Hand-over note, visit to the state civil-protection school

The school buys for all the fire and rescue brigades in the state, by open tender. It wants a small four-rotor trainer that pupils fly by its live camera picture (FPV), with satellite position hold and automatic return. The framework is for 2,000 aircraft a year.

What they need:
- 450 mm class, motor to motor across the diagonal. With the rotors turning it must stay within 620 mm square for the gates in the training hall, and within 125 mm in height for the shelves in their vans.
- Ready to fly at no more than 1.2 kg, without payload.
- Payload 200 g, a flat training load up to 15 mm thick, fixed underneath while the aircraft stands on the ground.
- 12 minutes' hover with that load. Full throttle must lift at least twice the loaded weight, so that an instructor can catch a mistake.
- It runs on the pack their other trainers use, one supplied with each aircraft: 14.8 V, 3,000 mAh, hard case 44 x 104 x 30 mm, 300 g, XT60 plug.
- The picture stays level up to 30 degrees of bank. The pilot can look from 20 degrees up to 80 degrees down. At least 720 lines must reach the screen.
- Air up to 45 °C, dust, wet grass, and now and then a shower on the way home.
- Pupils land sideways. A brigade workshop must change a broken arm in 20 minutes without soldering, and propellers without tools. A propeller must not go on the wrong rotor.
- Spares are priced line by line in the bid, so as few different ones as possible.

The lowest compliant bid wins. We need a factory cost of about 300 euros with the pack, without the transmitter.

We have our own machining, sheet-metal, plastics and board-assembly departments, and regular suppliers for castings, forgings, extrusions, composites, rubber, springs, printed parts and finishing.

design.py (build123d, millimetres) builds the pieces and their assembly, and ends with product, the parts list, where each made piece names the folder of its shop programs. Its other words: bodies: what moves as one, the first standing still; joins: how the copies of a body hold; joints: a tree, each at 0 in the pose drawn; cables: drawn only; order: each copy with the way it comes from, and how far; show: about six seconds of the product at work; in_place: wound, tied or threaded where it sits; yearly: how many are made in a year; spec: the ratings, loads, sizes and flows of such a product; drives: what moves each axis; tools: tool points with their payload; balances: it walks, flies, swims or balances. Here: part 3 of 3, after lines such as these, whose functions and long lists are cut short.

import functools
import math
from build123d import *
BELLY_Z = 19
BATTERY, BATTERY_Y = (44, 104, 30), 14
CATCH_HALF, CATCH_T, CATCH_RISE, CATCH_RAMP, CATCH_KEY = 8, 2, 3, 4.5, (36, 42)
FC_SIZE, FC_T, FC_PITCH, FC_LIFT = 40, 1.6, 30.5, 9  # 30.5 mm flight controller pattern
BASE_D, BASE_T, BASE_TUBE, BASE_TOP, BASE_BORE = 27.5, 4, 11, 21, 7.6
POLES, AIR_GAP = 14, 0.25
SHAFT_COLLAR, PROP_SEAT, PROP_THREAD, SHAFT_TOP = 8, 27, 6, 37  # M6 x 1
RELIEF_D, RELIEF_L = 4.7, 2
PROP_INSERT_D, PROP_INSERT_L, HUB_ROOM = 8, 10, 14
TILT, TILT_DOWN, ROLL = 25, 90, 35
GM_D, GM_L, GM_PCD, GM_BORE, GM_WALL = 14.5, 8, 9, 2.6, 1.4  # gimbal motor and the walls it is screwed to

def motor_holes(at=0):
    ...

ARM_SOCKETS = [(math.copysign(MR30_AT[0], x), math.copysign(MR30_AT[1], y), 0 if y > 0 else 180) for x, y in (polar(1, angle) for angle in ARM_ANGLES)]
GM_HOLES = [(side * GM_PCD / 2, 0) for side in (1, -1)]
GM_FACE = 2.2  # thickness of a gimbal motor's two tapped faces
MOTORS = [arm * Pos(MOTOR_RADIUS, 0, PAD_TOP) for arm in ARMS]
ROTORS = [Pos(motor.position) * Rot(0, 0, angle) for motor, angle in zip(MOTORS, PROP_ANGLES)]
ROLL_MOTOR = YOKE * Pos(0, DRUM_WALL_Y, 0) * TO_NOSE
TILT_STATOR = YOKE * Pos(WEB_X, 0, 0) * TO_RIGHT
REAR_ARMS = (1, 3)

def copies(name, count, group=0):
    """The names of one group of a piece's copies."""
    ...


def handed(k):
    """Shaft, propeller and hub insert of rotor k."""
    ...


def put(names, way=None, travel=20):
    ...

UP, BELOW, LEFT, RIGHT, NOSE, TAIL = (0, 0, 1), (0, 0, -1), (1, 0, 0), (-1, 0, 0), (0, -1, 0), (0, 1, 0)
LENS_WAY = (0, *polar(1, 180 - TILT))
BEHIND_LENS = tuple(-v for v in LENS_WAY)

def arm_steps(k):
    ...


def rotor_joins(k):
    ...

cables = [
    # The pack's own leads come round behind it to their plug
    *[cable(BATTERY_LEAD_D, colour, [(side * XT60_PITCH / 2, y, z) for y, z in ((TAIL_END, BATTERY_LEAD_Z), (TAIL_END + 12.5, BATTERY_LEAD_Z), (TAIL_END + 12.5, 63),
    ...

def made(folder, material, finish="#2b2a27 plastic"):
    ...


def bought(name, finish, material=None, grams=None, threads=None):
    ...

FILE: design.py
def tapped(d, pitch, points, start, end):
    return [{"male": False, "d": d, "pitch": pitch, "from": [*p, start], "to": [*p, end]} for p in points]


BLACK, BRIGHT, ANODISED = "blackened steel", "stainless steel", "#232324 anodised"
STATOR = "wound stator 2312, 12 teeth, 800 rpm/V, 14.8 V 15 A"
GIMBAL_MOTOR = "gimbal motor 1104, 5 V 0.8 A, hollow shaft, with bearings and magnetic angle sensor"
SHAFT_THREAD = [{"male": True, "d": PROP_THREAD, "pitch": 1, "from": [0, 0, PROP_SEAT + RELIEF_L], "to": [0, 0, SHAFT_TOP]}]
ROTOR_NAMES = [f"rotor {k + 1}" for k in range(4)]
SPINS = (1, 1, -1, -1)

product = {
    "name": "450 mm FPV trainer quadcopter",
    "yearly": 2000,
    "pieces": {
        "Arm": made("arm", "PA6-GF30"),
        "Arm cover": made("arm_cover", "PA6-GF30"),
        "Foot": made("foot", "rubber EPDM", "black rubber"),
        "Canopy": made("canopy", "PC-ABS"),
        "Belly": made("belly", "PC-ABS"),
        "Floor plate": made("floor_plate", "FR4", "black plastic"),
        "Power board": made("power_board", "FR4", "black plastic"),
        "Flight controller": made("flight_controller", "FR4", "green plastic"),
        "Speed controller": made("speed_controller", "FR4", "black plastic"),
        "Motor base": {**made("motor_base", "aluminium 6061-T6", ANODISED), "threads": tapped(3, 0.5, motor_holes(), 0, BASE_T)},
        "Bell cap": made("bell_cap", "aluminium 7075-T6", ANODISED),
        "Flux ring": made("flux_ring", "mild steel S235", "#2b2a27 paint"),
        "Shaft RH": {**made("shaft_rh", "stainless steel 420", BRIGHT), "threads": SHAFT_THREAD},
        "Shaft LH": {**made("shaft_lh", "stainless steel 420", BRIGHT), "threads": SHAFT_THREAD},  # its thread and its insert's are left-handed
        "Propeller CCW": made("propeller_ccw", "PA6-GF30", "#363430 plastic"),
        "Propeller CW": made("propeller_cw", "PA6-GF30", "#363430 plastic"),

        "Damper plate": made("damper_plate", "aluminium 5052-H32", "#b4b2ac anodised"),
        "Gimbal plate": made("gimbal_plate", "aluminium 5052-H32", ANODISED),
        "Roll housing": made("roll_housing", "PC-ABS"),
        "Yoke": made("yoke", "PC-ABS"),
        "Camera front": made("camera_front", "PC-ABS"),
        "Camera back": made("camera_back", "aluminium A380", "#2b2a27 paint"),
        "Balance weight": made("balance_weight", "stainless steel 304", BRIGHT),
        "End cap": made("end_cap", "PC-ABS"),
        "Stator core": bought(STATOR, "steel", "electrical steel M270-35A", 15),
        "Stator winding": bought(STATOR, "copper", "copper", 10),
        "Magnet": bought("neodymium arc magnet N45SH 12 x 4.4 x 1.2", "nickel", "neodymium", 0.49),
        "Bearing outer ring": {"bought": "BEARING 684"},
        "Bearing inner ring": {"bought": "BEARING 684"},
        "Shim": bought("brass shim washer 4.1 x 5.6 x 0.5", "brass", "brass C260", 0.05),  # picked from 0.3 to 0.7 for an end play under 0.1
        "Grommet": bought("oval lead grommet 9 x 5", "black rubber", "silicone", 0.08),
        "Phase plug": bought("bullet connector pair 2 mm, 20 A, in its sleeve", "black plastic", "brass C360", 0.5),
        "Clip": {"bought": "DIN6799 3.2"},
        **{f"Hub insert {hand}": bought(f"knurled brass insert M6 {words}, 8 x 10", "brass", "brass C360", 2, tapped(PROP_THREAD, 1, [(0, 0)], 0, -PROP_INSERT_L))
           for hand, words in (("RH", "right-hand"), ("LH", "left-hand"))},
        "Damper": bought("hollow gimbal damper ball 8.4 x 9, 0.5 wall, 30 Shore A", "black rubber", "silicone", 0.13),
        "Gimbal grommet": bought("lead grommet 3.6 for a hole of 5", "black rubber", "silicone", 0.06),
        "Thermal pad": bought("thermal pad 9 x 3 x 1, 6 W/mK", "grey rubber", "silicone", 0.08),
        "Gimbal stator": bought(GIMBAL_MOTOR, ANODISED, "aluminium", 2.6, tapped(1.6, 0.35, GM_HOLES, 0, GM_FACE)),
        "Gimbal rotor": bought(GIMBAL_MOTOR, ANODISED, "aluminium", 2.2, tapped(1.6, 0.35, GM_HOLES, GM_L, GM_L - GM_FACE)),
        "Gimbal driver": bought("two-axis gimbal driver module 5 V 2 A", "black plastic", "FR4", 1.5),
        "Camera module": bought("camera module 1080p with M8 lens and inertial sensor, 5 V 1 W", "#15171c plastic", "FR4", 3),
        "Camera glass": bought("cover glass 20 x 13 x 0.8", "clear", "glass", 0.45),
        "GPS": bought("GPS receiver with compass and 25 mm patch, 5 V 50 mA", "#b9a78a plastic", "FR4", 14),
        "Radio": bought("2.4 GHz control and video radio, 7 to 26 V 2.5 W, in a finned aluminium case", ANODISED, "aluminium", 15),
        "Aerial": bought("2.4 GHz sleeve dipole aerial 3 x 49, on a 1.13 coaxial lead with U.FL plug", "black plastic", "brass C260", 1.3),
        "Battery": bought("lithium-polymer battery 4S 14.8 V 3000 mAh 25C in a hard case, with protection, thermistor and 14 AWG leads", "#26272b plastic", "ABS", 300),
        "Battery plug": bought("XT60 plug 60 A", "yellow plastic", "PA6", 3.5),
        "Battery socket": bought("XT60PW angled board socket 60 A", "yellow plastic", "PA6", 3.5),
        "Arm plug": bought("MR30 three-pole plug 15 A", "yellow plastic", "PA6", 1.2),
        "Arm socket": bought("MR30PW angled three-pole board socket 15 A", "yellow plastic", "PA6", 1.4),
        "Strap": bought("rubberised hook-and-loop battery strap 20 x 200, with buckle", "black fabric", "fabric", 3.5),
        "Load strap": bought("back-to-back hook-and-loop strap 10 x 170", "black fabric", "fabric", 1.3),
        "Light pipe": bought("light pipe 2.2 x 6", "clear", "PC", 0.03),
        "Rubber mount": bought("anti-vibration standoff M3 female both ends, 6 x 9", "black rubber", "rubber", 0.6,
                               tapped(3, 0.5, [(0, 0)], 0, 4) + tapped(3, 0.5, [(0, 0)], FC_LIFT, FC_LIFT - 4)),
        "Spacer": bought("aluminium spacer 2.8 x 6 x 2.5", ANODISED, "aluminium", 0.15),
        "Clinch nut": {"bought": "CLINCH M2.5"},
        "Limiter": bought("flanged compression limiter 3 x 4.2 x 2, knurled", "nickel", "brass C360", 0.16),
        **{name: {"bought": "INSERT M2.5x4"} for name in ("Top insert", "Post insert")},
        # Every machine screw carries a locking patch
        **{name: bought("ISO4762 M2.5x8", BRIGHT) for name in ("Canopy screw", "Belly screw", "Hanger screw")},
        "Board screw": bought("ISO4762 M2.5x6", BRIGHT),
        "Motor screw": bought("ISO7380 M3x6", BRIGHT),
        "Mount screw": bought("ISO7380 M3x5", BRIGHT),
        **{name: bought("ISO7045 M1.6x3", BRIGHT) for name in ("Stator screw", "Rotor screw")},
        **{name: bought("TAPPING 2.2x6.5", BLACK) for name in ("Neck screw", "GPS screw", "Radio screw")},
        **{name: bought("TAPPING 1.7x5", BLACK) for name in ("Cover screw", "Controller screw")},
        "Camera screw": bought("TAPPING 1.7x6", BLACK),
    },
    "bodies": {
        "frame": ["Power board-1"],
        **{name: [*handed(k), *copies("Magnet", POLES, k), *copies("Bearing inner ring", 2, k), *[f"{piece}-{k + 1}" for piece in ("Bell cap", "Flux ring", "Shim", "Clip")]]
           for k, name in enumerate(ROTOR_NAMES)},
        "yoke": ["Yoke-1", "Gimbal rotor-1", "Gimbal stator-2", "End cap-1", *copies("Rotor screw", 2), *copies("Stator screw", 2, 1)],
        "camera": ["Camera front-1", "Camera back-1", "Camera module-1", "Thermal pad-1", "Camera glass-1", "Gimbal rotor-2", "End cap-2", "Balance weight-1",
                   *copies("Rotor screw", 2, 1), *copies("Camera screw", 2)],
    },
    "joins": [
        *[join for k in range(4) for join in rotor_joins(k)],
        *[[name, "Damper plate-1", "press"] for name in copies("Clinch nut", 4)],
        *[[name, shell, "press"] for k, shell in enumerate(("Canopy-1", "Belly-1")) for name in copies("Limiter", 8, k)],
        *[[name, f"Foot-{k + 1}", "press"] for name, k in zip(copies("Aerial", 2), REAR_ARMS)],
        *[[name, plate, "snap"] for name in copies("Damper", 4) for plate in ("Damper plate-1", "Gimbal plate-1")],
        ["Gimbal grommet-1", "Gimbal plate-1", "snap"], ["Battery socket-1", "Power board-1", "solder"],
        ["Light pipe-1", "Canopy-1", "glue"], ["Camera glass-1", "Camera front-1", "glue"], ["Balance weight-1", "End cap-2", "glue"],
        # These three sit on double-sided tape, and are prised off for service
        ["Gimbal driver-1", "Gimbal plate-1", "glue"], ["End cap-1", "Yoke-1", "glue"], ["End cap-2", "Camera front-1", "glue"],
        # The strap closes by hook and loop, and the plugs hold by their sprung pins; a hand undoes them
        ["Strap-1", "Battery-1", "tie"], ["Strap-1", "Floor plate-1", "tie"], ["Battery plug-1", "Battery socket-1", "press"],
        *[[name, "Belly-1", "tie"] for name in copies("Load strap", 2)],
    ],
    "joints": [
        *[{"name": name, "type": "hinge", "on": "frame", "moves": name, "at": list(place.position), "axis": list(UP)} for name, place in zip(ROTOR_NAMES, ROTORS)],
        {"name": "camera roll", "type": "hinge", "on": "frame", "moves": "yoke", "at": list(ROLL_MOTOR.position), "axis": list(TAIL), "range": [-ROLL, ROLL]},
        {"name": "camera tilt", "type": "hinge", "on": "yoke", "moves": "camera", "at": list(TILT_STATOR.position), "axis": list(RIGHT), "range": [-TILT - TILT_DOWN, 0]},
    ],
    "drives": [
        # 800 rpm/V gives 0.012 N m an ampere: 8 A steady, 13 A at the peak, and 9,600 rpm with its propeller on 14.8 V
        *[{"joint": name, "by": [f"Stator core-{k + 1}", f"Flux ring-{k + 1}"], "rated": 0.095, "peak": 0.15, "speed": 57600, "brake": False} for k, name in enumerate(ROTOR_NAMES)],
        *[{"joint": name, "by": [f"Gimbal stator-{k + 1}", f"Gimbal rotor-{k + 1}"], "rated": 0.0025, "peak": 0.005, "speed": 360, "brake": False}
          for k, name in enumerate(("camera roll", "camera tilt"))],
    ],
    "tools": [{"on": "Belly-1", "at": [0, 0, BELLY_Z], "payload_kg": 0.2}],  # a load strapped under the belly
    "balances": True,
    # Rails:
    #   13 A on a full pack.
    #   14.8 V behind a 0.5 A fuse: the radio, 0.17 A.
    #   5 V from the flight converter, behind a 0.5 A fuse, or from USB, each through a diode: flight controller, GPS and lamp, 0.25 A. USB feeds nothing else.
    #   5 V, 3 A from the gimbal's converter, behind a 1 A fuse: gimbal and camera, 1.8 A at the peak.
    #   3.3 V, 0.15 A from the flight controller's regulator: processor, gyroscope, barometer.
    # Drives and sensors:
    #   Rotors 1 to 4: the speed controller in that arm, by three phase wires with bullet plugs; it senses back-EMF and takes its pulse by the white lead. No brake.
    #   Roll and tilt motors with their angle sensors, and the camera with its inertial sensor: the gimbal driver, by three phase leads and a sensor lead to a motor,
    #   and two leads to the camera.
    #   Gimbal driver and radio: their sockets on the power board, and on by two flat cables to the flight controller.
    #   GPS and compass: the flight controller's rear socket. Aerials: upright in the rear legs, by coaxial leads to the radio.
    # Stop: the transmitter's switch disarms all four drives; pulling the XT60 cuts their supply.
    "cables": cables,
    "order": [
        *[step for k in range(4) for step in arm_steps(k)],
        {"group": "weighted cap", "steps": [put("End cap-2"), put("Balance weight-1", LEFT)]},
        {"group": "camera", "steps": [put("Camera front-1"), put("Camera glass-1", LENS_WAY), put(["Gimbal stator-2", "Gimbal rotor-2"], LEFT),
                                      put(copies("Rotor screw", 2, 1), RIGHT, 35), put("Camera module-1", BEHIND_LENS, 25), put("Thermal pad-1", BEHIND_LENS),
                                      put("Camera back-1", BEHIND_LENS), put(copies("Camera screw", 2), BEHIND_LENS), put("@weighted cap", RIGHT)]},
        {"group": "hanger", "steps": [put("Damper plate-1"), put(copies("Clinch nut", 4), BELOW)]},
        {"group": "gimbal", "steps": [put("Roll housing-1"), put(["Gimbal stator-1", "Gimbal rotor-1"], NOSE), put(copies("Stator screw", 2), TAIL), put("Yoke-1", NOSE),
                                      put(copies("Rotor screw", 2), NOSE, 30), put("@camera", RIGHT, 45), put(copies("Stator screw", 2, 1), LEFT), put("End cap-1", LEFT),
                                      put("Gimbal plate-1", UP), put(copies("Neck screw", 2), UP), put("Gimbal grommet-1", UP), put("Gimbal driver-1", UP),
                                      put(copies("Damper", 4), UP), put("@hanger", UP), put(copies("Spacer", 4), UP)]},
        {"group": "canopy", "steps": [put("Canopy-1"), put(copies("Limiter", 8), UP, 35), put("Light pipe-1", UP), put("GPS-1", BELOW, 35), put(copies("GPS screw", 2), BELOW, 35)]},
        {"group": "belly", "steps": [put("Belly-1"), put(copies("Limiter", 8, 1), BELOW), put("Radio-1", UP, 25), put(copies("Radio screw", 2), UP, 25),
                                     {"put": copies("Load strap", 2), "in_place": "threaded"}]},
        put("Power board-1"), put(["Battery socket-1", *copies("Arm socket", 4)], UP), put(copies("Rubber mount", 4), UP), put(copies("Mount screw", 4), BELOW),
        put("@gimbal", BELOW), put(copies("Hanger screw", 4), UP),
        # Each arm comes with its leads laid; they slip into the board's notch, and their plug goes on from above
        *[step for k, (_, _, angle) in enumerate(ARM_SOCKETS)
          for step in (put(f"@arm {k + 1}", BELOW, 45), put(copies("Board screw", 2, k), UP), put(f"Arm plug-{k + 1}", NOSE if angle else TAIL, 8))],
        put("Flight controller-1", UP), put(copies("Mount screw", 4, 1), UP),
        # The radio's lead and the aerials' pass the floor plate's holes, and are plugged in before the belly goes on
        put("Floor plate-1", BELOW), put("@belly", BELOW, 30), put(copies("Belly screw", 8), BELOW), put("@canopy", UP, 40), put(copies("Canopy screw", 8), UP, 35),
        # The pack slides in over the catch and drops behind it; then the strap is drawn tight
        {"put": ["Battery-1"], "path": [[0, 0, CATCH_RISE + 0.2], [0, BATTERY[1] + 10, 0]]}, {"put": ["Strap-1"], "in_place": "threaded"}, put("Battery plug-1", TAIL),
        # Each propeller is spun onto its thread, against its own way of turning
        *[put(f"@propeller {k + 1}", UP) for k in range(4)],
    ],
    "show": [
        {"move": {**{name: 540 * spin for name, spin in zip(ROTOR_NAMES, SPINS)}, "camera tilt": -TILT}, "seconds": 1.2},
        {"move": {**{name: 1440 * spin for name, spin in zip(ROTOR_NAMES, SPINS)}, "camera roll": ROLL}, "seconds": 1, "steady": True},
        {"move": {**{name: 2520 * spin for name, spin in zip(ROTOR_NAMES, SPINS)}, "camera roll": -ROLL}, "seconds": 1.2, "steady": True},
        {"move": {**{name: 3780 * spin for name, spin in zip(ROTOR_NAMES, SPINS)}, "camera roll": 0, "camera tilt": -TILT - TILT_DOWN}, "seconds": 1.4, "steady": True},
        {"move": {**{name: 5040 * spin for name, spin in zip(ROTOR_NAMES, SPINS)}, "camera tilt": 0}, "seconds": 1.4, "steady": True},
    ],
    "spec": {
        "grams": 950,
        "size": [556, None, 111],
        "volts": 14.8,
        "loads": [{"on": f"Motor base-{k + 1}", "newtons": 11, "way": list(UP), "at": list(place.position)} for k, place in enumerate(MOTORS)],  # full thrust on a full pack
    },
}
